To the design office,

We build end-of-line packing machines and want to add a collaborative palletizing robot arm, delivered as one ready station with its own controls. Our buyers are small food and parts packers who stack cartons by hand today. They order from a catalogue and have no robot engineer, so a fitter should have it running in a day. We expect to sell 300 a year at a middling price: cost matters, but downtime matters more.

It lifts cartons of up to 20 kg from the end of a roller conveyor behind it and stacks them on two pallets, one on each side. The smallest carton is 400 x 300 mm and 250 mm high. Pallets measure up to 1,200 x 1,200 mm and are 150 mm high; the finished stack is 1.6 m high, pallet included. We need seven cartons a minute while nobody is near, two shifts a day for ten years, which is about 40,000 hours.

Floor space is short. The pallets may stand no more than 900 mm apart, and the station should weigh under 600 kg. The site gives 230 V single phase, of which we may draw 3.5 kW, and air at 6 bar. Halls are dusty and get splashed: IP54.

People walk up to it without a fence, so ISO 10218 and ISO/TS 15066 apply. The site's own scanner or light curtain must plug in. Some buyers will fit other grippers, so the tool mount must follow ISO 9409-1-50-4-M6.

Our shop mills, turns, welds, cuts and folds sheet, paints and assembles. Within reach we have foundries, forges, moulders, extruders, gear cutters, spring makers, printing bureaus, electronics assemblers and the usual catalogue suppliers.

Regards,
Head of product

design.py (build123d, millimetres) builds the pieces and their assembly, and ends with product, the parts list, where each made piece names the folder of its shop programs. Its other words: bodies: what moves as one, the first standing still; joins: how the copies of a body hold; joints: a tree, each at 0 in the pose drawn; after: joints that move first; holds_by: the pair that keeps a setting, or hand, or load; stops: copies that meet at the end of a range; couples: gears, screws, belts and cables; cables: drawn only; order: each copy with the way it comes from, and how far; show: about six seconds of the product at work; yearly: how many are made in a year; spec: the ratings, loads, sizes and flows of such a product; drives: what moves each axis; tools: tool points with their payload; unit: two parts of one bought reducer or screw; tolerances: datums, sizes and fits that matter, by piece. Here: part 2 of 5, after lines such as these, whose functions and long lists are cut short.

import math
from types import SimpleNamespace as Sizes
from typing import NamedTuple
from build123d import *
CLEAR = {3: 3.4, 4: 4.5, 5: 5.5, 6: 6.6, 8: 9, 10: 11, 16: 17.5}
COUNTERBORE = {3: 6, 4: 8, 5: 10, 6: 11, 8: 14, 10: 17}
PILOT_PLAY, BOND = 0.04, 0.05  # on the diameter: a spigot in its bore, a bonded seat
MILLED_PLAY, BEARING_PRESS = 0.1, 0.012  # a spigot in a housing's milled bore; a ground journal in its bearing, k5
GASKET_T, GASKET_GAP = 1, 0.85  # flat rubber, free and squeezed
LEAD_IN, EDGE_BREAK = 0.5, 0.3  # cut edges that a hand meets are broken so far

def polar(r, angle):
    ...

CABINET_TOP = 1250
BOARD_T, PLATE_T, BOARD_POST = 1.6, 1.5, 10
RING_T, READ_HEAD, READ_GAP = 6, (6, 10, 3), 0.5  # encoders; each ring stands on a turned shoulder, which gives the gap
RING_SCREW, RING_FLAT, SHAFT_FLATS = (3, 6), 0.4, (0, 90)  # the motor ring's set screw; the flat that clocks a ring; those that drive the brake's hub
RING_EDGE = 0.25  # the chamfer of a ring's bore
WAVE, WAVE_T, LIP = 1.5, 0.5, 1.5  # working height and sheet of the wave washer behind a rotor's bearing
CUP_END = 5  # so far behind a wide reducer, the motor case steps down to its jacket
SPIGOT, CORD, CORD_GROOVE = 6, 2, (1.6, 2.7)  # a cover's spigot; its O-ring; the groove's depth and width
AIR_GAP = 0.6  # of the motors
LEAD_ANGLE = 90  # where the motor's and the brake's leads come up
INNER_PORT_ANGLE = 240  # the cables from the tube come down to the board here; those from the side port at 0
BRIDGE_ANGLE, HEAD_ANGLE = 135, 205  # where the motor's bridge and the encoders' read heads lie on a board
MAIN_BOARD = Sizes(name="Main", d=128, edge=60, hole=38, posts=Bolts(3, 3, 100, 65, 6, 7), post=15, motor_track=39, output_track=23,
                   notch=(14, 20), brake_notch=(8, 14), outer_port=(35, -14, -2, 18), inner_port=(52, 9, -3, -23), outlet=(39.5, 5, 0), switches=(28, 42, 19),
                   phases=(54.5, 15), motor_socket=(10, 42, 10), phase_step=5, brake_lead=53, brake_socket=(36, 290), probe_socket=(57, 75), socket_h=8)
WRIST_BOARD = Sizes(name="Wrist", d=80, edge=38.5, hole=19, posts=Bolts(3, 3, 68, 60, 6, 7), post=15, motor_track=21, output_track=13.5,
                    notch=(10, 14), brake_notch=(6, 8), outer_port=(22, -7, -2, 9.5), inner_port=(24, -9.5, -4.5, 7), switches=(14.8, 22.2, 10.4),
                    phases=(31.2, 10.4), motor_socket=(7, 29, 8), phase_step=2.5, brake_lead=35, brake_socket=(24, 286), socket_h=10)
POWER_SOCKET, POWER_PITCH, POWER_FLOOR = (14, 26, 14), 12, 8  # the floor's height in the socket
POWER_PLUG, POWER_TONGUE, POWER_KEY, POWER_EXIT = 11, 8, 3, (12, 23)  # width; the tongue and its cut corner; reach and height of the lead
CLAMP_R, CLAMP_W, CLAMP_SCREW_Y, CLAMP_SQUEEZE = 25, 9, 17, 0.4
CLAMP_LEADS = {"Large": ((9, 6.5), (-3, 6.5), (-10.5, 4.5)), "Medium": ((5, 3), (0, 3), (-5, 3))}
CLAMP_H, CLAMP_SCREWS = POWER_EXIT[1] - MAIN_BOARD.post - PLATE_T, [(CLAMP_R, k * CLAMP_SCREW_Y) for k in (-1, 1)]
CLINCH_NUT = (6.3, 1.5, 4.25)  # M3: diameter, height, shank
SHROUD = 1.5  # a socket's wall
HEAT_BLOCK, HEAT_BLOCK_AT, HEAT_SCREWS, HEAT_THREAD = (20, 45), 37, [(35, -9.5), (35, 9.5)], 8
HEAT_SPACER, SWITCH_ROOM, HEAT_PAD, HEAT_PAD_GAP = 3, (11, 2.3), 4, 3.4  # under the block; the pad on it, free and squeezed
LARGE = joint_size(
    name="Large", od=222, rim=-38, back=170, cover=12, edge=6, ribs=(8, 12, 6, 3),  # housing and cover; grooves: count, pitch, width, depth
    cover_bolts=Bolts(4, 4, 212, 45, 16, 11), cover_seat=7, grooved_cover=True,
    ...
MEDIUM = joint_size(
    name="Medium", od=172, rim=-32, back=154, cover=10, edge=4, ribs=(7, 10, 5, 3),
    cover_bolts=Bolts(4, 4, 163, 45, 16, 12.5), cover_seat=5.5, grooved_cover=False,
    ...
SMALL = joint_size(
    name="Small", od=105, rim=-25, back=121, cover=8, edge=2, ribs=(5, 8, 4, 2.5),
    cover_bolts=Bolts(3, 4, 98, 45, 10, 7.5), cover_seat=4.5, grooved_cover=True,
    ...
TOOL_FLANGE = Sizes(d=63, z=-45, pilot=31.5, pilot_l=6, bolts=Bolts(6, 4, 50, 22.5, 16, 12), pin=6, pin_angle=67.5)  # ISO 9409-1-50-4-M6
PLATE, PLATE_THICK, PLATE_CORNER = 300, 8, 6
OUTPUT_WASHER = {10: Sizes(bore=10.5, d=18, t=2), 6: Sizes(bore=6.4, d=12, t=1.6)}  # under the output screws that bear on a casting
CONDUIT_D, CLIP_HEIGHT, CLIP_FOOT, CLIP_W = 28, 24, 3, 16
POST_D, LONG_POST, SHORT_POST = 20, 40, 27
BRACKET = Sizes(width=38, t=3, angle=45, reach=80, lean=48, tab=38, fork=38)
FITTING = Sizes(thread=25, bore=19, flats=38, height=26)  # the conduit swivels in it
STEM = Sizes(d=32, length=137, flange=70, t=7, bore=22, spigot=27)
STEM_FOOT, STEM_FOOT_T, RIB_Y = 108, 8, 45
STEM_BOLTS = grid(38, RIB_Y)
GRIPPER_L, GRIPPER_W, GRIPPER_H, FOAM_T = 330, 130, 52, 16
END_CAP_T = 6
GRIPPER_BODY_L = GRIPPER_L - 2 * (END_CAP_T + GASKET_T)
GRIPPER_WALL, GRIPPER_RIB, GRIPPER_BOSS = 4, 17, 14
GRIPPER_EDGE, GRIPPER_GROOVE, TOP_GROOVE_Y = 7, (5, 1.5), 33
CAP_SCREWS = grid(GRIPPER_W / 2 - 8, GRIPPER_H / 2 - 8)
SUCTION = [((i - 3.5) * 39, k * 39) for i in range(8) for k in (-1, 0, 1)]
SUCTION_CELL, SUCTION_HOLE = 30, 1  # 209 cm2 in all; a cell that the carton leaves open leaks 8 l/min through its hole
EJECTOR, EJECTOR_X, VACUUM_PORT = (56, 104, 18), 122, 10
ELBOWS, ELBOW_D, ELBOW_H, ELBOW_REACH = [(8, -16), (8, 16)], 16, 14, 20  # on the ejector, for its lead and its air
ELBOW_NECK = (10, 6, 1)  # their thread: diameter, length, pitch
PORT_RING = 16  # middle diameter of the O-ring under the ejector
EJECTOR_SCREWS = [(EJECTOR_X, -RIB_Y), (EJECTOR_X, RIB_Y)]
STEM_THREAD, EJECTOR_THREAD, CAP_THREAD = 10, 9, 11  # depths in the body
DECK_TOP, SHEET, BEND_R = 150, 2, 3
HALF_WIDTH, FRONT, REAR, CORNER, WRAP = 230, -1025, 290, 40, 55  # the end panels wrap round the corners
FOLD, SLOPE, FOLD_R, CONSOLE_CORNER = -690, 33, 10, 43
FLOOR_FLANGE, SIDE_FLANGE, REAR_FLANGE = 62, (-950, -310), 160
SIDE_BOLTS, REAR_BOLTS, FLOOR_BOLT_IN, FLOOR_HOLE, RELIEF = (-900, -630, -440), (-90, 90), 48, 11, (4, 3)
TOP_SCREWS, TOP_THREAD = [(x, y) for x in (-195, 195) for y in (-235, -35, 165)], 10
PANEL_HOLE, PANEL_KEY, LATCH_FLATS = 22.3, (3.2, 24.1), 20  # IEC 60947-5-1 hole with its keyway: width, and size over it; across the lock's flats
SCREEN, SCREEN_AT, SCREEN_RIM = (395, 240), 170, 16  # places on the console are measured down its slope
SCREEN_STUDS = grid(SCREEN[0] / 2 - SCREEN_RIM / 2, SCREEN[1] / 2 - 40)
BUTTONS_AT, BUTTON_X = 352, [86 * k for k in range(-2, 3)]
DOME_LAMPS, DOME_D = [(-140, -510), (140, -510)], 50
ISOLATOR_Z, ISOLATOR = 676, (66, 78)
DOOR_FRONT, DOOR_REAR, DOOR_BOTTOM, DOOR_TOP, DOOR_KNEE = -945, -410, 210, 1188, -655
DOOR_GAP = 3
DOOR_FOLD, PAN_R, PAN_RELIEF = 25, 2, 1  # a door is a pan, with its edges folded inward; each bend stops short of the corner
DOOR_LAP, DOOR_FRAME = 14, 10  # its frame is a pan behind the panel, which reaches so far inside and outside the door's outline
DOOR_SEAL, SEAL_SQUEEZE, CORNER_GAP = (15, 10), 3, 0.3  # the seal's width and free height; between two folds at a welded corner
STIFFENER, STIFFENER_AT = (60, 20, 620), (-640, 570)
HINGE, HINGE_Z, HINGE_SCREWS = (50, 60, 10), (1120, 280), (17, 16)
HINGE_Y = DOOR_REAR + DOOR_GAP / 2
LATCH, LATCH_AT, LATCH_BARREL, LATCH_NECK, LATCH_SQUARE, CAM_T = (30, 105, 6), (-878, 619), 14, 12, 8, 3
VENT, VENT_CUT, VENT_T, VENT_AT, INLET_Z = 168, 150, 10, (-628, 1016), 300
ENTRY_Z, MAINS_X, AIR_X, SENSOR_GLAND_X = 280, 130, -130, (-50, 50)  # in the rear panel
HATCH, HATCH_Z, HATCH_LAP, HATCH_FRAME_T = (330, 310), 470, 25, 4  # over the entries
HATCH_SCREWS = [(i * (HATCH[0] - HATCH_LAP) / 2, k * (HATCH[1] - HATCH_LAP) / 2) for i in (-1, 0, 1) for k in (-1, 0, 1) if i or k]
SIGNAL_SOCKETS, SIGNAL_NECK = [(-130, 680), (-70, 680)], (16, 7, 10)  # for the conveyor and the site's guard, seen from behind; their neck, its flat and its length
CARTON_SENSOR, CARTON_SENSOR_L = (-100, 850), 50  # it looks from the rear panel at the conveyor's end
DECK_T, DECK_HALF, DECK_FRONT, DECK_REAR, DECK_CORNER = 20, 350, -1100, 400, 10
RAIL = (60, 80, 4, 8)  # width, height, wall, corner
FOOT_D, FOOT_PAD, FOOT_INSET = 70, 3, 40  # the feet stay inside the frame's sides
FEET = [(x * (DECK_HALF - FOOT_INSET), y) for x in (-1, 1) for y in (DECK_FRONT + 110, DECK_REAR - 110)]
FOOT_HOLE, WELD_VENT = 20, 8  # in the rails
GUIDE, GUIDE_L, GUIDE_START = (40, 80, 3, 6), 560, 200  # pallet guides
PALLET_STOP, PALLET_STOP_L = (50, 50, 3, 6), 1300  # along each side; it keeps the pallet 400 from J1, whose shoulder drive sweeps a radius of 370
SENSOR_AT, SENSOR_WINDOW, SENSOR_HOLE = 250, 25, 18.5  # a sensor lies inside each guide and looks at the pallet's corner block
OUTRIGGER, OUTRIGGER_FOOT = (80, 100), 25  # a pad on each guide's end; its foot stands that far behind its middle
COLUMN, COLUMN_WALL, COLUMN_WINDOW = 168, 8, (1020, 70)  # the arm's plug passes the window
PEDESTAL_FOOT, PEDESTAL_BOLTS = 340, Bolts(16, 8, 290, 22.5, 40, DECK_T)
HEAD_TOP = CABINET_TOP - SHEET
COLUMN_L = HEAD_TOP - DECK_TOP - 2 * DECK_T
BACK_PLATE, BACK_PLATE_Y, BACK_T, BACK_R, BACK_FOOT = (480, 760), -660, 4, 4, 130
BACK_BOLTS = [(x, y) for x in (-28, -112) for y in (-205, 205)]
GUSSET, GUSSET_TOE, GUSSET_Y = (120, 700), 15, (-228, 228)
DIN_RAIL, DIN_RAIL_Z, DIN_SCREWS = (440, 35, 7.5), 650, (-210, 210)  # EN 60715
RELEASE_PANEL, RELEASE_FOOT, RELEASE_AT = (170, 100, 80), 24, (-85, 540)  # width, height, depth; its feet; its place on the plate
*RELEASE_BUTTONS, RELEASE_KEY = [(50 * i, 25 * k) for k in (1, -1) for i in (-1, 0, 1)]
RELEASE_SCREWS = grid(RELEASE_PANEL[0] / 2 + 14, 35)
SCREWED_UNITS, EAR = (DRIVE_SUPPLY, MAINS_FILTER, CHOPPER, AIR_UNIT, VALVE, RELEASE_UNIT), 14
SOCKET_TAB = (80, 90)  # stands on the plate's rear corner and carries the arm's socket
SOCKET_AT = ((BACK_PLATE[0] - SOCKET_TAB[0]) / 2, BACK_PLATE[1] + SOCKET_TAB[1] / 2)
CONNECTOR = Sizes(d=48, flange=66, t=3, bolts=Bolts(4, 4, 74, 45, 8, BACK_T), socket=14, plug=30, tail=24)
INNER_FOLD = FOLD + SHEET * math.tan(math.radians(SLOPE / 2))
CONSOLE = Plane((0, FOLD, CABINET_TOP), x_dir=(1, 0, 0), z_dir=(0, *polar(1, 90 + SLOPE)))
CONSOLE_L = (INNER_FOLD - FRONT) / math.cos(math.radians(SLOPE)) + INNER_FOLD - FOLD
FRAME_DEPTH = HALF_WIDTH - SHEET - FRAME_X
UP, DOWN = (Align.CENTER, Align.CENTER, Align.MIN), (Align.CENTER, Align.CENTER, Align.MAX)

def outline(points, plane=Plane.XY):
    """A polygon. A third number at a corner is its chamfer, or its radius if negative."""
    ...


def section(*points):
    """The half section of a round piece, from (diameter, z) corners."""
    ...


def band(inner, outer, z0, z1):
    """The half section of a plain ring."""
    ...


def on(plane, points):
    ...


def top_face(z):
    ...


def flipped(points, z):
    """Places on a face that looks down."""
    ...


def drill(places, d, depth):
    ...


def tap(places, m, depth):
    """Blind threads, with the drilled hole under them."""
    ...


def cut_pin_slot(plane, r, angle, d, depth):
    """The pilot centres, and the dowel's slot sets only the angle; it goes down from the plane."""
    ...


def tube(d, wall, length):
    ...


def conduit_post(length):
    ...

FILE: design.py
def make_short_post():
    return conduit_post(SHORT_POST)


# ================================================================ inside the joints: made pieces
def motor_case(s):
    """A cup over the reducer's body, with the stator's seat and the rear bearing's, which slides against a wave washer. The lip's bore centres the brake."""
    stator, shoulder, seat = s.motor_d + BOND, s.motor_d - 2 * s.motor_rim + 2, s.bearing[1] + BOND / 2
    pilot, cup, step = s.case_d - MILLED_PLAY, s.case_d - 1, s.body_l + CUP_END
    outside = [(cup, step, 1), (s.jacket, step, -1), (s.jacket, s.case_end, 1)] if hasattr(s, "jacket") else [(cup, s.case_end, 1)]
    with BuildPart() as case:
        revolve(section((s.body_d, 0, LEAD_IN), (s.flange_d, 0, LEAD_IN), (s.flange_d, s.case_flange, LEAD_IN), (pilot, s.case_flange), (pilot, s.ring_end),
                        (cup, s.ring_end + 2), *outside, (s.lip_bore, s.case_end, 0.3), (s.lip_bore, s.case_end - LIP), (seat, s.case_end - LIP),
                        (seat, s.bearing_z, LEAD_IN), (shoulder, s.bearing_z), (shoulder, s.stack_end), (stator, s.stack_end), (stator, s.body_l + 1, LEAD_IN), (s.body_d, s.body_l + 1)), Axis.Z)
        drill(on(top_face(s.case_flange), s.flange_bolts.points), CLEAR[s.flange_bolts.m], s.case_flange)
        drill(on(top_face(s.case_flange), [(s.flange_bolts.pcd / 2, 0)]), s.flange_pin, s.case_flange)
        drill(on(top_face(s.case_flange), s.hold_bolts.points), s.hold_bolts.m, s.case_flange)
        drill(on(top_face(s.case_end), s.brake_bolts.points), s.brake_bolts.m, s.case_end - s.bearing_z)
        drill(on(top_face(s.case_end), [polar(s.lead_r, LEAD_ANGLE)]), s.lead_hole, s.case_end - s.bearing_z)
    return case.part


def flatted(d, flat, angles):
    """A circle with a flat at each of the angles."""
    with BuildSketch() as sketch:
        Circle(d / 2)
        with Locations(*[Rot(0, 0, angle) * Pos(flat, 0) for angle in angles]):
            Rectangle(d, d, align=(Align.MIN, Align.CENTER), mode=Mode.SUBTRACT)
    return sketch.sketch


def cut_flats(flat, angles, z0, z1):
    with Locations(*[Rot(0, 0, angle) * Pos(flat, 0, z0) for angle in angles]):
        Box(5, 2 * flat, z1 - z0, align=(Align.MIN, Align.CENTER, Align.MIN), mode=Mode.SUBTRACT)


def rotor_shaft(s, to_grind=0):
    """Hollow, centred on the reducer's input; it carries rotor, bearing, brake hub and encoder ring."""
    start, seat, collar = s.shaft_start, s.rotor_bore - BOND, s.rotor_bore + 5
    journal, hub, end = s.bearing[0] + BEARING_PRESS + to_grind, s.hub_d - BOND, s.shaft_end
    land, ring_seat = min(s.bearing[0] + 5, seat), s.shaft_seat - PILOT_PLAY
    step = [(seat, s.stack_end + 2, LEAD_IN), (land, s.stack_end + 2)] if land < seat else []
    with BuildPart() as shaft:
        revolve(section((s.in_d, start, LEAD_IN), (collar, start, LEAD_IN), (collar, s.stack_z - 2), (seat, s.stack_z - 2), *step, (land, s.bearing_z), (journal, s.bearing_z),
                        (journal, s.bearing_end - 1.2), (hub, s.bearing_end - 0.2), (hub, s.ring_z), (ring_seat, s.ring_z), (ring_seat, end, 0.3), (s.shaft_bore, end),
                        (s.shaft_bore, s.in_z + s.shaft_flange), (s.in_bore, s.in_z + s.shaft_flange), (s.in_bore, s.in_z), (s.in_d, s.in_z)), Axis.Z)
        drill(on(top_face(s.in_z + s.shaft_flange), s.in_bolts.points), CLEAR[s.in_bolts.m], s.shaft_flange)
        cut_flats(s.flat - BOND / 2, SHAFT_FLATS, s.case_end, s.ring_z)  # they drive the brake's hub
        cut_flats(s.shaft_flat, [0], s.ring_z, end)
    return shaft.part


def cable_tube(s):
    """It turns with the output, shields the cables and carries the output encoder's ring, which is bonded against a shoulder."""
    (d, bore), seat, step = s.tube, s.tube_seat - BOND, s.output_ring_z + RING_T
    with BuildPart() as sleeve:
        revolve(section((bore, s.out_z, LEAD_IN), (s.tube_head - BOND, s.out_z), (s.tube_head - BOND, s.out_z + 8, LEAD_IN), (d, s.out_z + 8), (d, s.output_ring_z), (seat, s.output_ring_z),
                        (seat, step), (s.tube_journal, step + 1.5), (s.tube_journal, s.tube_end), (bore, s.tube_end, 0.3)), Axis.Z)
        cut_flats(s.tube_flat, [0], s.output_ring_z, s.tube_end)
    return sleeve.part


def clamp_holes(s):
    return [tuple(Vector(p).rotate(Axis.Z, INNER_PORT_ANGLE))[:2] for p in CLAMP_SCREWS if s.name in CLAMP_LEADS]


def cable_plate(s):
    """A spider over the board: it steadies the cable tube and, on a web between two arms, carries the main joints' lead clamp."""
    posts, hub = s.board.posts, s.tube[0] / 2 + 5
    with BuildPart() as plate:
        with BuildSketch() as spider:
            Circle(hub)
            with PolarLocations(posts.pcd / 4, posts.count, posts.start):
                SlotCenterToCenter(posts.pcd / 2, 9)
            if clamp_holes(s):
                x, y = CLAMP_R + 5.5, CLAMP_SCREW_Y + 5.5
                add(outline([(0, 0), (x / 2 - 2, -y), (x, -y, -3), (x, y, -3), (x / 2 - 2, y)]), rotation=INNER_PORT_ANGLE)
            fillet([v for v in spider.vertices() if abs(v.center().length - hub) < 0.01], 3)
            Circle(s.tube[0] / 2, mode=Mode.SUBTRACT)
            with Locations(*posts.points):
                Circle(CLEAR[posts.m] / 2, mode=Mode.SUBTRACT)
            with PolarLocations(posts.pcd / 2 - 11, posts.count, posts.start):
                SlotOverall(6, 2.5, mode=Mode.SUBTRACT)
        extrude(amount=PLATE_T)
        if clamp_holes(s):
            drill(on(top_face(PLATE_T), clamp_holes(s)), CLINCH_NUT[2], PLATE_T)
    return plate.part


def lead_clamp(s):
    """One half; z is 0 on the face where the two meet, and the leads run along x."""
    with BuildPart() as half:
        with BuildSketch():
            with Locations((CLAMP_R, 0)):
                SlotCenterToCenter(2 * CLAMP_SCREW_Y, CLAMP_W, rotation=90)
        extrude(amount=-CLAMP_H)
        drill(on(top_face(0), CLAMP_SCREWS), CLEAR[3], CLAMP_H)
        with BuildSketch(Plane.YZ):
            for y, d in CLAMP_LEADS[s.name]:
                with Locations((y, 0)):
                    Circle((d - CLAMP_SQUEEZE) / 2)
        extrude(amount=2 * CLAMP_R, mode=Mode.SUBTRACT)
    return half.part


def in_bridge(u, v=0):
    """A point of a board, from its place along and across the bridge."""
    return tuple(Vector(u, v).rotate(Axis.Z, BRIDGE_ANGLE))[:2]


def board_holes(b):
    return b.posts.points + [in_bridge(*p) for p in HEAT_SCREWS if b is MAIN_BOARD]


def driver_board(b):
    with BuildPart() as board:
        with BuildSketch():
            Circle(b.d / 2)
            if b.edge < b.d / 2:  # the leads to the side port go down here
                add(flatted(b.d, b.edge, [0]), mode=Mode.INTERSECT)
            Circle(b.hole / 2, mode=Mode.SUBTRACT)
            for angle, (width, depth) in ((LEAD_ANGLE, b.notch), (-LEAD_ANGLE, b.brake_notch)):  # the motor's and the brake's leads come up here
                with Locations(polar(b.d / 2, angle)):
                    RectangleRounded(width, 2 * depth, 2, mode=Mode.SUBTRACT)
            with Locations(*board_holes(b)):
                Circle(1.6, mode=Mode.SUBTRACT)
        extrude(amount=BOARD_T)
    return board.part


def heat_block(s):
    """Its x and y are the bridge's axes."""
    with BuildPart() as block:
        with Locations((HEAT_BLOCK_AT, 0)):
            Box(*HEAT_BLOCK, s.block_h, align=UP)
        tap(flipped(HEAT_SCREWS, 0), 3, HEAT_THREAD)
    return block.part


def make_large_motor_case():
    return motor_case(LARGE)


def make_medium_motor_case():
    return motor_case(MEDIUM)


def make_small_motor_case():
    return motor_case(SMALL)


def make_large_rotor_shaft():
    return rotor_shaft(LARGE)


def make_medium_rotor_shaft():
    return rotor_shaft(MEDIUM)


def make_small_rotor_shaft():
    return rotor_shaft(SMALL)


def make_large_cable_tube():
    return cable_tube(LARGE)


def make_medium_cable_tube():
    return cable_tube(MEDIUM)


def make_small_cable_tube():
    return cable_tube(SMALL)


def make_large_cable_plate():
    return cable_plate(LARGE)


def make_medium_cable_plate():
    return cable_plate(MEDIUM)


def make_small_cable_plate():
    return cable_plate(SMALL)


def make_large_lead_clamp():
    return lead_clamp(LARGE)


def make_medium_lead_clamp():
    return lead_clamp(MEDIUM)


def make_large_heat_block():
    return heat_block(LARGE)


def make_medium_heat_block():
    return heat_block(MEDIUM)


def make_main_driver_board():
    return driver_board(MAIN_BOARD)


def make_wrist_driver_board():
    return driver_board(WRIST_BOARD)


# ================================================================ inside the joints: bought units
def turned(*points):
    with BuildPart() as piece:
        revolve(section(*points), Axis.Z)
    return piece.part


def ring(inner, outer, z0, z1):
    return turned((inner, z0), (outer, z0), (outer, z1), (inner, z1))


def reducer_case(s):
    body, front = s.body_d - PILOT_PLAY, s.out_z + 5
    with BuildPart() as case:
        revolve(section((s.out_d + 0.6, front), (body, front, 1), (body, -s.flange_t), (s.flange_d, -s.flange_t, LEAD_IN), (s.flange_d, 0, LEAD_IN), (body, 0),
                        (body, s.body_l, 1), (s.in_d + 0.6, s.body_l), (s.in_d + 0.6, -2), (s.out_d + 0.6, -2)), Axis.Z)
        drill(on(top_face(0), s.flange_bolts.points), CLEAR[s.flange_bolts.m], s.flange_t)
        drill(on(top_face(0), [(s.flange_bolts.pcd / 2, 0)]), s.flange_pin, s.flange_t)
        drill(on(top_face(0), s.hold_bolts.points), CLEAR[s.hold_bolts.m], s.flange_t)
        drill(on(top_face(s.hold_seat), s.hold_bolts.points), COUNTERBORE[s.hold_bolts.m], s.flange_t + s.hold_seat)
    return case.part


def reducer_output(s):
    d = s.out_d - PILOT_PLAY
    with BuildPart() as output:
        revolve(section((s.tube_head, s.out_z), (d, s.out_z, LEAD_IN), (d, -2.3), (s.tube[0] + 1, -2.3), (s.tube[0] + 1, s.out_z + 8, 0.3), (s.tube_head, s.out_z + 8)), Axis.Z)
        drill(flipped(s.out_bolts.points, s.out_z), s.out_bolts.m, s.out_bolts.depth)
        drill(flipped([(s.out_pin[1], 0)], s.out_z), s.out_pin[0], 2 * s.out_pin[0])
    return output.part


def reducer_input(s):
    d = s.in_d - PILOT_PLAY
    with BuildPart() as shaft:
        revolve(section((s.in_bore, -2), (d, -2), (d, s.in_z, LEAD_IN), (s.in_bore, s.in_z)), Axis.Z)
        drill(on(top_face(s.in_z), s.in_bolts.points), s.in_bolts.m, s.in_bolts.depth)
    return shaft.part


def stator(s):
    outer, inner, z0, z1 = s.motor_d - 2 * s.motor_rim, s.stator_bore + 2.6, s.stack_z - s.overhang, s.stack_end + s.overhang
    with BuildPart() as stack:
        revolve(section((inner, z0, 1.5), (outer, z0, 1.5), (outer, s.stack_z), (s.motor_d, s.stack_z), (s.motor_d, s.stack_end, 0.4), (outer, s.stack_end), (outer, z1, 1.5), (inner, z1, 1.5),
                        (inner, s.stack_end), (s.stator_bore, s.stack_end), (s.stator_bore, s.stack_z), (inner, s.stack_z)), Axis.Z)
        with Locations((0, 0, z0), (0, 0, z1)):  # between the coils
            with PolarLocations((outer + inner) / 4, s.slots, 180 / s.slots):
                Box(outer - inner, 1.2, s.overhang, mode=Mode.SUBTRACT)
    return stack.part


def rotor(s):
    outer = s.stator_bore - 2 * AIR_GAP
    with BuildPart() as magnets:
        revolve(section((s.rotor_bore, s.stack_z - 2, 0.4), (outer, s.stack_z - 2), (outer, s.stack_end + 2), (s.rotor_bore, s.stack_end + 2)), Axis.Z)
        with Locations((0, 0, s.stack_z + s.stack / 2)):  # between the magnets
            with PolarLocations(outer / 2, s.poles):
                Box(4, 0.8, s.stack + 4, mode=Mode.SUBTRACT)
    return magnets.part


def bearing_ring(s, outer):
    """The balls are drawn as a rib on the inner ring that runs in the outer one"""
    bore, d, width = s.bearing
    seat, race = (d, (bore + d) / 2 + 0.2) if outer else (bore, (bore + d) / 2 - 0.2)
    track, ends = race + (d - bore) / 4, [s.bearing_z + width / 2 + k * (width / 4 + 0.02 * outer) for k in (-1, 1)]
    return turned((seat, s.bearing_z, 0.4), (race, s.bearing_z), (race, ends[0]), (track, ends[0]), (track, ends[1]), (race, ends[1]), (race, s.bearing_end), (seat, s.bearing_end, 0.4))


def wave_washer(s):
    """At its working height."""
    def wave(d):
        rise = (WAVE - WAVE_T) / 2
        return Edge.make_spline([(*polar(d / 2, a / s.waves), s.bearing_end + rise + polar(rise, a)[0]) for a in range(0, 360 * s.waves, 30)], periodic=True)
    with BuildPart() as washer:
        extrude(Face.make_surface_from_curves(wave(s.lip_bore), wave(s.bearing[1] - 0.4)), WAVE_T, dir=(0, 0, 1))
    return washer.part


def output_washer(s):
    """It is captive under its screw's head, and is drawn clear of the thread"""
    washer = OUTPUT_WASHER[s.out_bolts.m]
    return ring(washer.bore, washer.d, 0, washer.t)


def brake_disc_d(s):
    return 2 * min(s.lead_r - s.lead_hole / 2, s.brake_bolts.pcd / 2 - 4) - 3


def brake_body(s):
    bore, room, pilot, z = s.hub_d + 5, brake_disc_d(s) + 1, s.lip_bore - PILOT_PLAY, s.case_end
    with BuildPart() as body:
        revolve(section((bore, z - LIP + 0.2), (pilot, z - LIP + 0.2, 0.3), (pilot, z), (s.brake_d, z), (s.brake_d, z + 3), (s.brake_d - 2, z + 3), (s.brake_d - 2, z + 6), (s.brake_d, z + 6), (s.brake_d, s.brake_end, LEAD_IN),
                        (bore, s.brake_end), (bore, z + 6), (room, z + 6), (room, z + 3), (bore, z + 3)), Axis.Z)
        drill(on(top_face(s.brake_end), s.brake_bolts.points), CLEAR[s.brake_bolts.m], s.brake_l)
        drill(on(top_face(s.brake_end), s.board.posts.points), s.board.posts.m, s.board.posts.depth)
        with BuildSketch(top_face(z)):  # way for the motor's leads
            with Locations(polar(s.lead_r + 10, LEAD_ANGLE)):
                SlotCenterToCenter(20, s.lead_hole, rotation=LEAD_ANGLE)
        extrude(amount=s.brake_l, mode=Mode.SUBTRACT)
    return body.part


def brake_disc(s):
    hub, z = s.hub_d + 4, s.case_end
    with BuildPart() as disc:
        revolve(section((0, z), (hub, z), (hub, z + 3.1), (brake_disc_d(s), z + 3.1), (brake_disc_d(s), z + 5.9), (hub, z + 5.9), (hub, s.brake_end), (0, s.brake_end)), Axis.Z)
        extrude(top_face(z) * flatted(s.hub_d, s.flat, SHAFT_FLATS), s.brake_l, mode=Mode.SUBTRACT)
    return disc.part


def ring_screw_place(r, z):
    """On the axis of the set screw of a ring that stands on z."""
    return Pos(r, 0, z + RING_T / 2) * Rot(0, 90, 0)


def encoder_ring(track, bore, flat, z):
    d = 2 * track + READ_HEAD[0]
    with BuildPart() as disc:
        revolve(section((bore, z, RING_EDGE), (d, z), (d, z + RING_T), (bore, z + RING_T)), Axis.Z)
        with Locations((flat + BOND / 2, 0, z + RING_EDGE)):  # the bore's flat
            Box(2 * RING_FLAT, bore / 2, RING_T - RING_EDGE, align=(Align.MIN, Align.CENTER, Align.MIN))
    return disc.part


def motor_ring(s):
    r = s.board.motor_track + READ_HEAD[0] / 2
    with BuildPart() as disc:
        add(encoder_ring(s.board.motor_track, s.shaft_seat, s.shaft_flat, s.ring_z))
        drill([ring_screw_place(r, s.ring_z)], RING_SCREW[0], r)
    return disc.part


def output_ring(s):
    """Two threads take a puller, for a change of board."""
    with BuildPart() as disc:
        add(encoder_ring(s.board.output_track, s.tube_seat, s.tube_flat, s.output_ring_z))
        drill(flipped(s.pull_holes.points, s.output_ring_z), s.pull_holes.m, RING_T)
    return disc.part


def keyed(size, wall):
    """The inside of a socket; one corner is cut off, so that its plug goes in one way only."""
    x, y = size[0] / 2 - wall, size[1] / 2 - wall
    return outline([(-x, -y), (x, -y), (x, y, x), (-x, y)], top_face(2 * SHROUD))


def board_socket(size):
    """It is drawn without its contacts"""
    with BuildPart() as socket:
        Box(*size, align=UP)
        extrude(keyed(size, SHROUD), size[2], mode=Mode.SUBTRACT)
    return socket.part


def board_plug(size, top):
    width, length, height = size
    with BuildPart() as plug:
        with Locations((0, 0, height)):
            Box(width, length, top - height, align=UP)
        chamfer(plug.faces().sort_by(Axis.Z)[-1].edges(), 1)
        extrude(keyed(size, SHROUD + 0.1), height - 2 * SHROUD)
    return plug.part


def power_tongue(side, play=0):
    """Plus (side -1) has two opposite corners cut off and minus (side 1) two neighbours, so that each goes into its own room only."""
    x = POWER_TONGUE / 2 + play
    front = [(x, y, POWER_KEY) if y * side > 0 else (x, y) for y in (-x, x)]
    return outline([(-x, -x), *front, (-x, x, POWER_KEY)], top_face(POWER_FLOOR))


def make_power_socket():
    """It is drawn without its contacts"""
    with BuildPart() as socket:
        Box(*POWER_SOCKET, align=UP)
        for side in (-1, 1):
            extrude(Pos(0, side * POWER_PITCH / 2) * power_tongue(side, 0.1), POWER_SOCKET[2], mode=Mode.SUBTRACT)
    return socket.part


def power_plug(side):
    """Its lead leaves along its x."""
    (reach, z), height = POWER_EXIT, POWER_SOCKET[2]
    with BuildPart() as plug:
        with BuildSketch(Plane.YZ.offset(-POWER_PLUG / 2)):
            with Locations((0, z)):
                Circle(POWER_PLUG / 2 - 0.5)
        extrude(amount=reach + POWER_PLUG / 2)
        with Locations((0, 0, height)):
            Box(POWER_PLUG, POWER_PLUG, z - height, align=UP)
        extrude(power_tongue(side), height - POWER_FLOOR)
    return plug.part


def make_clinch_nut():
    """Its knurled collar and the undercut that the sheet flows into aren't drawn"""
    d, height, shank = CLINCH_NUT
    return turned((3, -height), (d, -height, 0.3), (d, 0), (shank, 0), (shank, PLATE_T - 0.1), (3, PLATE_T - 0.1))


def motor_plug(b):
    """The three leads enter one above the other at its -y end."""
    return board_plug(b.motor_socket, b.motor_socket[2] + 4 * b.phase_step)


def make_gap_filler():
    """It fills the room between the board, the bridge's switches and the heat block."""
    with BuildPart() as filler:
        with Locations((HEAT_BLOCK_AT, 0)):
            Box(*HEAT_BLOCK, HEAT_SPACER, align=UP)
            with GridLocations(1, MAIN_BOARD.switches[2], 1, 3):
                Box(HEAT_BLOCK[0], *SWITCH_ROOM, align=UP, mode=Mode.SUBTRACT)
        drill(on(top_face(HEAT_SPACER), HEAT_SCREWS), 6, HEAT_SPACER)
    return filler.part


def make_heat_pad():
    with BuildPart() as pad:
        with Locations((HEAT_BLOCK_AT, 0)):
            Box(*HEAT_BLOCK, HEAT_PAD, align=UP)
    return pad.part


def make_read_head():
    with BuildPart() as head:
        Box(*READ_HEAD, align=UP)
    return head.part


def tube_bush(s):
    """Slit, so that its barb snaps through the cable plate."""
    bore, d, z = s.tube_journal + 0.2, s.tube[0] - 0.1, s.plate_z
    with BuildPart() as bush:
        revolve(section((bore, z - 2), (d - 0.4, z - 2), (d + 0.9, z), (d, z), (d, z + PLATE_T), (d + 4, z + PLATE_T), (d + 4, s.tube_end), (bore, s.tube_end)), Axis.Z, 345)
    return bush.part


def lip_seal(s):
    shaft, bore, _ = s.seal
    return turned((shaft + 2, s.rim), (bore, s.rim), (bore, s.seal_z), (bore - 4, s.seal_z), (bore - 4, s.rim + 1.5), (shaft + 5, s.rim + 1.5),
                  (shaft + 4, s.seal_z - 1), (shaft, s.seal_z - 1), (shaft, s.seal_z - 2))


def o_ring(middle):
    with BuildPart() as cord:
        Torus(middle / 2, CORD / 2)
    return cord.part

# ================================================================ gripper
def make_tool_stem():
    """z is 0 on the tool flange."""
    f, end = TOOL_FLANGE, STEM_FOOT_T - STEM.length
    with BuildPart() as stem:
        revolve(section((STEM.bore, f.pilot_l - 1), (f.pilot - PILOT_PLAY, f.pilot_l - 1, LEAD_IN), (f.pilot - PILOT_PLAY, 0), (STEM.flange, 0, LEAD_IN), (STEM.flange, -STEM.t, LEAD_IN),
                        (STEM.d, -STEM.t, -3), (STEM.d, end), (STEM.spigot, end), (STEM.spigot, end - 6, LEAD_IN), (STEM.bore, end - 6)), Axis.Z)
        drill(on(top_face(0), f.bolts.points), CLEAR[f.bolts.m], STEM.t)
        cut_pin_slot(top_face(0), f.bolts.pcd / 2, f.pin_angle, f.pin, STEM.t)
    return stem.part


def bracket_root(reach):
    """The fork round the stem and the strip, which runs along x."""
    bolts = TOOL_FLANGE.bolts._replace(start=TOOL_FLANGE.bolts.start - BRACKET.angle)
    with BuildSketch() as root:
        Circle(STEM.flange / 2)
        Rectangle(STEM.flange, STEM.flange, rotation=bolts.start + 45, align=(Align.MIN, Align.CENTER), mode=Mode.INTERSECT)
        Rectangle(reach, BRACKET.width, align=(Align.MIN, Align.CENTER))
        Circle(BRACKET.fork / 2, mode=Mode.SUBTRACT)
        with Locations(*bolts.points[:2]):
            Circle(CLEAR[bolts.m] / 2, mode=Mode.SUBTRACT)
    return root.sketch


def bracket_tab():
    """About the fitting's hole; the bend lies toward -x."""
    with BuildSketch() as tab:
        Circle(BRACKET.width / 2)
        Rectangle(BRACKET.tab, BRACKET.width, align=(Align.MAX, Align.CENTER))
        Circle(FITTING.thread / 2 + 0.2, mode=Mode.SUBTRACT)
    return tab.sketch


def fitting_seat():
    b = BRACKET
    return Pos(b.reach, 0, -b.t - BEND_R) * Rot(0, b.lean, 0) * Pos(b.tab, 0, b.t + BEND_R)


def make_conduit_bracket():
    """z is 0 on its upper face."""
    b = BRACKET
    with BuildPart() as bracket:
        extrude(bracket_root(b.reach), -b.t)
        revolve(bracket.faces().sort_by(Axis.X)[-1], Axis((b.reach, 0, -b.t - BEND_R), (0, 1, 0)), b.lean)
        extrude(fitting_seat() * bracket_tab(), -b.t)
    return bracket.part


def make_conduit_fitting():
    f = FITTING
    with BuildPart() as fitting:
        add(gland(f.thread, f.bore, f.flats, f.height))
        drill([Pos(0, 0, f.height)], CONDUIT_D + 0.2, f.height - 8)
    return fitting.part


def make_stem_foot():
    with BuildPart() as foot:
        with BuildSketch():
            RectangleRounded(STEM_FOOT, STEM_FOOT, 6)
            Circle(STEM.spigot / 2 + 0.2, mode=Mode.SUBTRACT)
            with Locations(*STEM_BOLTS):
                Circle(CLEAR[6] / 2, mode=Mode.SUBTRACT)
            with Locations(*TOOL_FLANGE.bolts.points):  # the key reaches the flange's screws through these
                Circle(4, mode=Mode.SUBTRACT)
        extrude(amount=STEM_FOOT_T)
    return foot.part


def mirrored(half):
    return half + [(-p[0], *p[1:]) for p in half[::-1]]


def gripper_profile():
    """The extrusion's outline and its vacuum chamber: (y, z, -radius) corners about its middle."""
    y, z, (width, depth) = GRIPPER_W / 2, GRIPPER_H / 2, GRIPPER_GROOVE
    wall, boss, rib = GRIPPER_WALL, GRIPPER_BOSS, RIB_Y - 6
    outer = [(y, -z, -2), (y, -width), (y - depth, -width), (y - depth, 0), (y, 0), (y, z, -GRIPPER_EDGE),
             (TOP_GROOVE_Y + width, z), (TOP_GROOVE_Y + width, z - depth), (TOP_GROOVE_Y, z - depth), (TOP_GROOVE_Y, z)]
    inner = [(y - boss, wall - z, -2), (y - boss, boss - z, -4), (y - wall, boss - z, -2), (y - wall, z - GRIPPER_RIB, -2), (rib, z - GRIPPER_RIB, -4), (rib, z - wall, -2)]
    return mirrored(outer), mirrored(inner)


def cap_screw_places():
    return [Rot(0, 0, turn) * p for turn in (0, 180) for p in on(Plane.YZ.offset(GRIPPER_BODY_L / 2), CAP_SCREWS)]


def make_gripper_body():
    outer, inner = gripper_profile()
    top = top_face(GRIPPER_H / 2)
    with BuildPart() as body:
        extrude(outline(outer, Plane.YZ), GRIPPER_BODY_L / 2, both=True)
        extrude(outline(inner, Plane.YZ), GRIPPER_BODY_L / 2, both=True, mode=Mode.SUBTRACT)
        tap(on(top, STEM_BOLTS), 6, STEM_THREAD)
        tap(on(top, EJECTOR_SCREWS), 5, EJECTOR_THREAD)
        drill(on(top, [(EJECTOR_X, 0)]), VACUUM_PORT, GRIPPER_WALL + 1)
        drill(flipped(SUCTION, -GRIPPER_H / 2), SUCTION_HOLE, GRIPPER_WALL + 1)
        tap(cap_screw_places(), 5, CAP_THREAD)
    return body.part


def end_plate(thickness, window):
    y, z = GRIPPER_W / 2, GRIPPER_H / 2
    with BuildPart() as plate:
        with BuildSketch():
            add(outline(mirrored([(y, -z, -2), (y, z, -GRIPPER_EDGE)])))
            with Locations(*CAP_SCREWS):
                Circle(CLEAR[5] / 2, mode=Mode.SUBTRACT)
            if window:
                add(outline(gripper_profile()[1]), mode=Mode.SUBTRACT)
        extrude(amount=thickness)
    return plate.part


def make_end_cap():
    return end_plate(END_CAP_T, window=False)


def make_end_gasket():
    return end_plate(GASKET_T, window=True)


def make_foam_pad():
    with BuildPart() as pad:
        with BuildSketch():
            RectangleRounded(GRIPPER_L, GRIPPER_W, 4)
            with Locations(*SUCTION):
                RectangleRounded(SUCTION_CELL, SUCTION_CELL, 6, mode=Mode.SUBTRACT)
        extrude(amount=FOAM_T)
    return pad.part


def make_ejector():
    with BuildPart() as ejector:
        Box(*EJECTOR, align=UP)
        chamfer(ejector.edges().filter_by(Axis.Z), 3)
        drill(on(top_face(EJECTOR[2]), [(0, -RIB_Y), (0, RIB_Y)]), CLEAR[5], EJECTOR[2])
        drill(flipped([(0, 0)], 0), VACUUM_PORT, 8)
        drill(on(top_face(EJECTOR[2]), ELBOWS), ELBOW_NECK[0], ELBOW_NECK[1] + 2)
        revolve(band(PORT_RING - CORD_GROOVE[1], PORT_RING + CORD_GROOVE[1], 0, CORD_GROOVE[0]), Axis.Z, mode=Mode.SUBTRACT)
    return ejector.part


def make_ejector_elbow():
    with BuildPart() as elbow:
        with BuildSketch():
            RegularPolygon(ELBOW_D / 2, 6, major_radius=False)
        extrude(amount=4)
        revolve(section((0, -ELBOW_NECK[1]), (ELBOW_NECK[0], -ELBOW_NECK[1]), (ELBOW_NECK[0], 0), (ELBOW_D - 2, 0), (ELBOW_D - 2, ELBOW_H + ELBOW_D / 2, -3), (0, ELBOW_H + ELBOW_D / 2)), Axis.Z)
        with BuildSketch(Plane.YZ):
            with Locations((0, ELBOW_H)):
                Circle(ELBOW_D / 2 - 1.5)
        extrude(amount=-ELBOW_REACH)
    return elbow.part


# ================================================================ cabinet
def console_under(y):
    """Height of the console's underside."""
    return HEAD_TOP - (INNER_FOLD - y) * math.tan(math.radians(SLOPE))


def keyed_hole():
    """IEC 60947-5-1: a device's lug lies in the keyway, so that it can't turn."""
    with BuildSketch() as hole:
        Circle(PANEL_HOLE / 2)
        Rectangle(PANEL_KEY[0], PANEL_KEY[1] - PANEL_HOLE / 2, align=(Align.CENTER, Align.MIN))
    return hole.sketch


def door_shape(grow=0):
    """The door's outline in (y, z), grown all round."""
    rise = math.tan(math.radians(SLOPE))
    knee = DOOR_KNEE - grow * math.tan(math.radians(SLOPE / 2))
    front, rear, bottom, top = DOOR_FRONT - grow, DOOR_REAR + grow, DOOR_BOTTOM - grow, DOOR_TOP + grow
    return [(front, bottom, -3), (rear, bottom, -3), (rear, top, -3), (knee, top, -3), (front, top - (knee - front) * rise, -3)]


def leaf_screws(side):
    """The screws of the door's leaf (side -1) or the cabinet's (1), about the hinge's middle."""
    return [(side * HINGE_SCREWS[0], k * HINGE_SCREWS[1]) for k in (-1, 1)]


def hinge_screws(side):
    return [(HINGE_Y + y, middle + z) for middle in HINGE_Z for y, z in leaf_screws(side)]


def floor_flange(plane):
    """Section of a flange that is bent toward -x at the foot of a wall; the wall's far face is at 0, the bend ends on top."""
    reach = BEND_R + SHEET
    with BuildSketch() as bend:
        with Locations((-reach, reach)):
            Circle(reach)
            Circle(BEND_R, mode=Mode.SUBTRACT)
        Rectangle(reach, reach, align=(Align.MAX, Align.MIN), mode=Mode.INTERSECT)
        with Locations((-reach, 0)):
            Rectangle(FLOOR_FLANGE - reach, SHEET, align=(Align.MAX, Align.MIN))
    return plane * bend.sketch


def end_panel(height):
    """A wall with both corners rolled; its outside is at y = 0 and its wings reach toward +y."""
    x, inner = HALF_WIDTH, HALF_WIDTH - SHEET
    with BuildPart() as panel:
        extrude(outline([(-x, WRAP), (-x, 0, -CORNER), (x, 0, -CORNER), (x, WRAP), (inner, WRAP), (inner, SHEET, SHEET - CORNER), (-inner, SHEET, SHEET - CORNER), (-inner, WRAP)]), height, dir=(0, 0, 1))
    return panel.part


def wall_face():
    return Plane((0, 0, -DECK_TOP), x_dir=(1, 0, 0), z_dir=(0, -1, 0))


def front_height(y):
    """Height of the front panel's upper edge, y behind its face."""
    return console_under(FRONT + y) - DECK_TOP


def make_front_panel():
    axis_x, sky = HALF_WIDTH - CORNER, front_height(WRAP) + 10
    with BuildPart() as panel:
        add(end_panel(front_height(WRAP)))
        with BuildPart(mode=Mode.PRIVATE) as waste:  # the laser's edge follows the console round the corner
            for angle in range(0, 91, 10):
                way = polar(1, angle - 90)
                with BuildSketch(Plane((axis_x, CORNER, front_height(CORNER * (1 + way[1]))), x_dir=(*way, 0), z_dir=(way[1], -way[0], 0))):
                    with Locations((CORNER - 1, 0)):
                        Rectangle(8, 60, align=(Align.CENTER, Align.MIN))
            loft()
        add([waste.part, mirror(waste.part, Plane.YZ, mode=Mode.PRIVATE)], mode=Mode.SUBTRACT)
        with Locations((0, 0, front_height(0))):
            Box(2 * axis_x, 10, 60, align=UP, mode=Mode.SUBTRACT)
        extrude(outline([(CORNER, front_height(CORNER)), (WRAP, front_height(WRAP)), (WRAP, sky), (CORNER, sky)], Plane.YZ), HALF_WIDTH + 1, both=True, mode=Mode.SUBTRACT)
        with BuildSketch(wall_face()):
            with Locations((0, ISOLATOR_Z)):
                add(keyed_hole())
            with Locations((0, INLET_Z)):
                Rectangle(VENT_CUT, VENT_CUT)
        extrude(amount=-SHEET, mode=Mode.SUBTRACT)
    return panel.part


def rear_holes():
    """x and diameter of the entries, seen from behind."""
    return [(-MAINS_X, 25.4), (-AIR_X, 20.4), *[(-x, 12.4) for x in SENSOR_GLAND_X]]


def hatch_cutouts(hole=CLEAR[5]):
    with BuildSketch() as cutouts:
        RectangleRounded(HATCH[0] - 2 * HATCH_LAP, HATCH[1] - 2 * HATCH_LAP, 10)
        with Locations(*HATCH_SCREWS):
            Circle(hole / 2)
    return cutouts.sketch


def rear_cutouts():
    """Seen from behind, with heights from the floor."""
    with BuildSketch() as cutouts:
        for x, d in rear_holes():
            with Locations((x, ENTRY_Z)):
                Circle(d / 2)
        with Locations((0, HATCH_Z)):
            add(hatch_cutouts())
        with Locations(*SIGNAL_SOCKETS):
            add(flatted(SIGNAL_NECK[0] + 0.3, SIGNAL_NECK[1] + 0.15, [90]))
        with Locations(CARTON_SENSOR):
            Circle(SENSOR_HOLE / 2)
    return cutouts.sketch


def make_rear_panel():
    """Its floor flange is bent outward, where a driver reaches its screws."""
    lip = BEND_R + SHEET
    with BuildPart() as panel:
        add(end_panel(HEAD_TOP - DECK_TOP))
        Box(2 * (REAR_FLANGE + RELIEF[0]), 10, lip + RELIEF[1], align=UP, mode=Mode.SUBTRACT)
        with Locations((0, 0, lip)):
            Box(2 * REAR_FLANGE, SHEET, RELIEF[1], align=(Align.CENTER, Align.MIN, Align.MIN))
        extrude(floor_flange(Plane((0, SHEET, 0), x_dir=(0, 1, 0), z_dir=(1, 0, 0))), REAR_FLANGE, both=True)
        chamfer(panel.edges().group_by(Axis.Y)[0].sort_by(Axis.Z)[-1], EDGE_BREAK)
        drill([Pos(x, SHEET - FLOOR_BOLT_IN, SHEET) for x in REAR_BOLTS], FLOOR_HOLE, SHEET)
        extrude(wall_face() * rear_cutouts(), -SHEET, mode=Mode.SUBTRACT)
    return panel.part


def make_hatch():
    with BuildPart() as hatch:
        with BuildSketch():
            RectangleRounded(*HATCH, 10)
            with Locations(*HATCH_SCREWS):
                Circle(CLEAR[5] / 2, mode=Mode.SUBTRACT)
        extrude(amount=SHEET)
    return hatch.part


def hatch_rim(thickness, hole):
    with BuildPart() as rim:
        with BuildSketch():
            RectangleRounded(*HATCH, 10)
            add(hatch_cutouts(hole), mode=Mode.SUBTRACT)
        extrude(amount=thickness)
    return rim.part


def make_hatch_gasket():
    return hatch_rim(GASKET_T, CLEAR[5])


def make_hatch_frame():
    return hatch_rim(HATCH_FRAME_T, 5)


def side_outline():
    (a, b), lip = SIDE_FLANGE, DECK_TOP + BEND_R + SHEET
    front, rear, gap, relief = FRONT + WRAP, REAR - WRAP, RELIEF[0], lip + RELIEF[1]
    return [(front, DECK_TOP), (a - gap, DECK_TOP), (a - gap, relief), (a, relief), (a, lip), (b, lip), (b, relief), (b + gap, relief), (b + gap, DECK_TOP),
            (rear, DECK_TOP), (rear, HEAD_TOP), (INNER_FOLD, HEAD_TOP, -FOLD_R), (front, console_under(front))]


def make_right_panel():
    a, b = SIDE_FLANGE
    with BuildPart() as panel:
        with BuildSketch(Plane.YZ):
            add(outline(side_outline()))
            add(outline(door_shape(DOOR_GAP)), mode=Mode.SUBTRACT)
            with Locations(*hinge_screws(1)):
                Circle(CLEAR[5] / 2, mode=Mode.SUBTRACT)
        extrude(amount=SHEET, dir=(-1, 0, 0))
        extrude(floor_flange(Plane((0, a, DECK_TOP), x_dir=(1, 0, 0), z_dir=(0, -1, 0))), b - a, dir=(0, 1, 0))
        drill([Pos(-FLOOR_BOLT_IN, y, DECK_TOP + SHEET) for y in SIDE_BOLTS], FLOOR_HOLE, SHEET)
    return panel.part


def make_left_panel():
    with BuildPart() as panel:
        add(mirror(make_right_panel(), Plane.YZ, mode=Mode.PRIVATE))
    return panel.part


def top_cutouts():
    with BuildSketch() as cutouts:
        RectangleRounded(PLATE + 4, PLATE + 4, 8)
        with Locations(*DOME_LAMPS):
            Circle(PANEL_HOLE / 2)
        with Locations(*TOP_SCREWS):
            Circle(CLEAR[5] / 2)
    return cutouts.sketch


def console_cutouts():
    with BuildSketch() as cutouts:
        with Locations((0, -SCREEN_AT)):
            Rectangle(SCREEN[0] - 2 * SCREEN_RIM, SCREEN[1] - 2 * SCREEN_RIM)
            with Locations(*SCREEN_STUDS):
                Circle(CLEAR[4] / 2)
        with Locations((BUTTON_X[0], -BUTTONS_AT)):
            add(keyed_hole())
        with Locations(*[(x, -BUTTONS_AT) for x in BUTTON_X[1:]]):
            Circle(PANEL_HOLE / 2)
    return cutouts.sketch


def make_top_panel():
    foot = CONSOLE.from_local_coords((0, -CONSOLE_L, 0)), CONSOLE.from_local_coords((0, -CONSOLE_L, -SHEET))
    with BuildPart() as panel:
        extrude(outline([(REAR, HEAD_TOP), (REAR, CABINET_TOP), (FOLD, CABINET_TOP, -FOLD_R - SHEET), *[(p.Y, p.Z) for p in foot], (INNER_FOLD, HEAD_TOP, -FOLD_R)], Plane.YZ), HALF_WIDTH, both=True)
        corners = panel.edges().filter_by(lambda e: abs(e.length - SHEET) < 0.01).sort_by(Axis.Y)
        fillet(corners[:2], CONSOLE_CORNER)
        fillet(panel.edges().filter_by(Axis.Z).sort_by(Axis.Y)[-2:], CORNER)
        chamfer(panel.edges().sort_by_distance((0, REAR, CABINET_TOP))[0], EDGE_BREAK)  # it runs on all round
        extrude(top_face(CABINET_TOP) * top_cutouts(), -SHEET, mode=Mode.SUBTRACT)
        extrude(CONSOLE * console_cutouts(), -SHEET, mode=Mode.SUBTRACT)
    return panel.part


def pan_corners(grow):
    """The corners of a pan's flat floor; its outside is the door's outline, grown all round."""
    return [Vector(p[:2]) for p in door_shape(grow - PAN_R - SHEET)]


def pan_sides(grow):
    """For each fold: a place at its start, with x along it and -y outward; its length; and how far its wall runs on at each end, to the corner."""
    corners = pan_corners(grow)
    sides = [b - a for a, b in zip(corners, corners[1:] + corners[:1])]
    ears = [PAN_RELIEF + PAN_R * math.tan(math.radians(side.get_angle(sides[k - 1]) / 2)) - CORNER_GAP / 2 for k, side in enumerate(sides)]
    return [(Plane(a, x_dir=side, z_dir=(0, 0, 1)).location * Pos(PAN_RELIEF, 0), side.length - 2 * PAN_RELIEF, *pair)
            for a, side, *pair in zip(corners, sides, ears, ears[1:] + ears[:1])]


def pan_floor(grow, cutouts):
    with BuildSketch() as floor:
        Polygon(*pan_corners(grow), align=None)
        add(cutouts, mode=Mode.SUBTRACT)
    return floor.sketch


def pan(grow, depth, cutouts, side):
    """In the cabinet's (y, z), with its outer face on z = 0 and its five edges folded toward z (side 1) or -z. The corners are welded shut and dressed; their beads aren't drawn"""
    outer = PAN_R + SHEET
    with BuildPart() as tray:
        extrude(pan_floor(grow, cutouts), SHEET)
        for place, length, before, after in pan_sides(grow):
            extrude(place * outline([(-before, -outer), (length + after, -outer), (length + after, -PAN_R), (-before, -PAN_R)], top_face(outer)), depth - outer)
            revolve(place * outline([(0, 0), (length, 0), (length, SHEET), (0, SHEET)], Plane.XZ), Axis((0, 0, outer), (-1, 0, 0)).located(place), 90)
        if side < 0:
            mirror(about=Plane.XY, mode=Mode.REPLACE)
    return tray.part


def door_cutouts(vent):
    with BuildSketch() as cutouts:
        with Locations(*hinge_screws(-1)):
            Circle(CLEAR[5] / 2)
        with Locations(LATCH_AT):
            add(flatted(PANEL_HOLE, LATCH_FLATS / 2 + 0.1, (0, 180)))
        if vent:
            with Locations(VENT_AT):
                Rectangle(VENT_CUT, VENT_CUT)
    return cutouts.sketch


def doorway():
    return outline(door_shape(-DOOR_LAP))


def make_right_door():
    return pan(0, DOOR_FOLD, door_cutouts(vent=True), -1)


def make_left_door():
    return pan(0, DOOR_FOLD, door_cutouts(vent=False), 1)


def make_door_frame():
    return pan(DOOR_FRAME, FRAME_DEPTH, doorway(), 1)


def make_left_door_frame():
    return pan(DOOR_FRAME, FRAME_DEPTH, doorway(), -1)


def make_door_seal():
    """The door's folded edge sinks into it; its 60 N a metre bend the door's far corner back by 0.4. It is drawn free, and without its hollow"""
    width, height = DOOR_SEAL
    with BuildPart() as seal:
        with BuildSketch():
            add(outline(door_shape(DOOR_GAP - 0.1)))
            add(outline(door_shape(DOOR_GAP - 0.1 - width)), mode=Mode.SUBTRACT)
        extrude(amount=height)
    return seal.part


def make_door_stiffener():
    (width, height, length), outer = STIFFENER, BEND_R + SHEET
    x = width / 2
    with BuildPart() as channel:
        extrude(outline([(-x, height), (-x, 0, -outer), (x, 0, -outer), (x, height), (x - SHEET, height), (x - SHEET, SHEET, -BEND_R), (SHEET - x, SHEET, -BEND_R), (SHEET - x, height)], Plane.XZ), length / 2, both=True)
    return channel.part


def unit_screws(unit):
    """(y, z) on the back plate of the two screws of a unit."""
    _, y, z, _, height, _ = unit
    return [(y, z + k * (height + EAR) / 2) for k in (-1, 1)]


def back_plate_threads():
    socket = [(SOCKET_AT[0] + y, SOCKET_AT[1] + z) for y, z in CONNECTOR.bolts.points]
    panel = [(RELEASE_AT[0] + y, RELEASE_AT[1] + z) for y, z in RELEASE_SCREWS]
    return [p for unit in SCREWED_UNITS for p in unit_screws(unit)] + [(y, DIN_RAIL_Z) for y in DIN_SCREWS] + socket + panel


def socket_tab():
    with BuildSketch() as tab:
        with Locations(SOCKET_AT):
            Rectangle(*SOCKET_TAB)
        fillet(tab.vertices().group_by(Axis.Y)[-1], 10)
        with Locations(SOCKET_AT):
            Circle(CONNECTOR.d / 2 + 0.5, mode=Mode.SUBTRACT)
    return tab.sketch


def make_back_plate():
    """Its right face is at x = 0 and its foot lies on z = 0."""
    width, height = BACK_PLATE
    with BuildPart() as plate:
        extrude(outline([(0, height), (-BACK_T, height), (-BACK_T, BACK_T, -BACK_R), (-BACK_FOOT, BACK_T), (-BACK_FOOT, 0), (0, 0, -BACK_R - BACK_T)], Plane.XZ), width / 2, both=True)
        extrude(Plane.YZ * socket_tab(), -BACK_T)
        drill(on(top_face(BACK_T), BACK_BOLTS), CLEAR[8], BACK_T)
        drill(on(Plane.YZ, back_plate_threads()), 4, BACK_T)
    return plate.part


def release_cutouts():
    with BuildSketch() as cutouts:
        with Locations(*RELEASE_BUTTONS):
            Circle(PANEL_HOLE / 2)
        with Locations(RELEASE_KEY):
            add(keyed_hole())
    return cutouts.sketch


def make_release_panel():
    """Its feet lie on z = 0."""
    (width, height, depth), outer = RELEASE_PANEL, BEND_R + SHEET
    x, toe = width / 2, width / 2 + RELEASE_FOOT
    face, back = [(toe, SHEET), (x, SHEET, -BEND_R), (x, depth, -outer)], [(toe, 0), (x - SHEET, 0, -outer), (x - SHEET, depth - SHEET, -BEND_R)]
    with BuildPart() as panel:
        extrude(outline(mirrored(face) + mirrored(back)[::-1], Plane.XZ), height / 2, both=True)
        extrude(top_face(depth) * release_cutouts(), -SHEET, mode=Mode.SUBTRACT)
        drill(on(top_face(SHEET), RELEASE_SCREWS), CLEAR[4], SHEET)
    return panel.part


def make_back_gusset():
    """Its heel is cut back to clear the plate's bend."""
    (width, height), toe = GUSSET, GUSSET_TOE
    with BuildPart() as gusset:
        extrude(outline([(0, 0, 2 * BACK_R), (width, 0), (width, toe, -5), (toe, height, -5), (0, height)]), BACK_T)
    return gusset.part


# ================================================================ pedestal and floor frame
def floor_bolts():
    """Where the cabinet and the back plate are screwed to the deck."""
    cabinet = [(k * (HALF_WIDTH - FLOOR_BOLT_IN), y) for k in (-1, 1) for y in SIDE_BOLTS] + [(x, REAR - SHEET + FLOOR_BOLT_IN) for x in REAR_BOLTS]
    return cabinet, [(x, BACK_PLATE_Y + y) for x, y in BACK_BOLTS]


def deck_outline():
    with BuildSketch() as flat:
        with Locations((0, (DECK_FRONT + DECK_REAR) / 2)):
            RectangleRounded(2 * DECK_HALF, DECK_REAR - DECK_FRONT, DECK_CORNER)
    return flat.face()


def make_deck():
    with BuildPart() as deck:
        extrude(deck_outline(), DECK_T)
        chamfer(deck.faces().filter_by(Plane.XY).edges(), EDGE_BREAK)
        drill(on(top_face(DECK_T), PEDESTAL_BOLTS.points + FEET), 16, DECK_T)
        drill(on(top_face(DECK_T), sum(floor_bolts(), [])), 8, DECK_T)
    return deck.part


def box_tube(size, length, mitred=False):
    """Along x, about its middle; a mitred one is longest at +y."""
    width, height, wall, corner = size
    with BuildPart() as rail:
        with BuildSketch(Plane.YZ):
            RectangleRounded(width, height, corner)
            RectangleRounded(width - 2 * wall, height - 2 * wall, corner - wall, mode=Mode.SUBTRACT)
        extrude(amount=length / 2, both=True)
        if mitred:
            x = length / 2 - width / 2
            extrude(outline([(width - x, -width), (x - width, -width), (x + width, width), (-x - width, width)]), height, both=True, mode=Mode.INTERSECT)
    return rail.part


def across(xs, y):
    """Places on a tube's face at y, looking toward +y."""
    return [Pos(x, y, 0) * Rot(-90, 0, 0) for x in xs]


def side_rail_holes():
    return [Pos(y - (DECK_FRONT + DECK_REAR) / 2, RAIL[0] / 2 - FOOT_INSET, RAIL[1] / 2) for x, y in FEET if x > 0]


def make_side_rail():
    with BuildPart() as rail:
        add(box_tube(RAIL, DECK_REAR - DECK_FRONT, mitred=True))
        drill(side_rail_holes(), FOOT_HOLE, RAIL[1])
    return rail.part


def make_end_rail():
    return box_tube(RAIL, 2 * DECK_HALF, mitred=True)


def make_tie_rail():
    with BuildPart() as rail:
        add(box_tube(RAIL, 2 * (DECK_HALF - RAIL[0])))
        chamfer(rail.faces().filter_by(Plane.YZ).edges(), EDGE_BREAK)
        drill(flipped([(0, 0)], -RAIL[1] / 2), WELD_VENT, RAIL[2])
    return rail.part


def make_pallet_guide():
    with BuildPart() as guide:
        add(box_tube(GUIDE, GUIDE_L))
        chamfer(guide.faces().filter_by(Plane.YZ).edges(), EDGE_BREAK)
        drill(across([SENSOR_AT - GUIDE_L / 2], GUIDE[0] / 2), SENSOR_HOLE, GUIDE[0])
        drill([Pos(SENSOR_AT - GUIDE_L / 2, -GUIDE[0] / 2, 0) * Rot(90, 0, 0)], SENSOR_WINDOW, GUIDE[2])
    return guide.part


def make_pallet_stop():
    """Its mitred ends lead the pallet in."""
    return box_tube(PALLET_STOP, PALLET_STOP_L, mitred=True)


def make_outrigger_pad():
    with BuildPart() as pad:
        with BuildSketch():
            RectangleRounded(*OUTRIGGER, 10)
        extrude(amount=DECK_T)
        drill([Pos(0, OUTRIGGER_FOOT, DECK_T)], 16, DECK_T)
    return pad.part


def make_column():
    z, d = COLUMN_WINDOW
    with BuildPart() as column:
        add(tube(COLUMN, COLUMN_WALL, COLUMN_L))
        drill([Pos(0, -COLUMN / 2, z - DECK_TOP - DECK_T) * Rot(90, 0, 0)], d, COLUMN / 2)
    return column.part
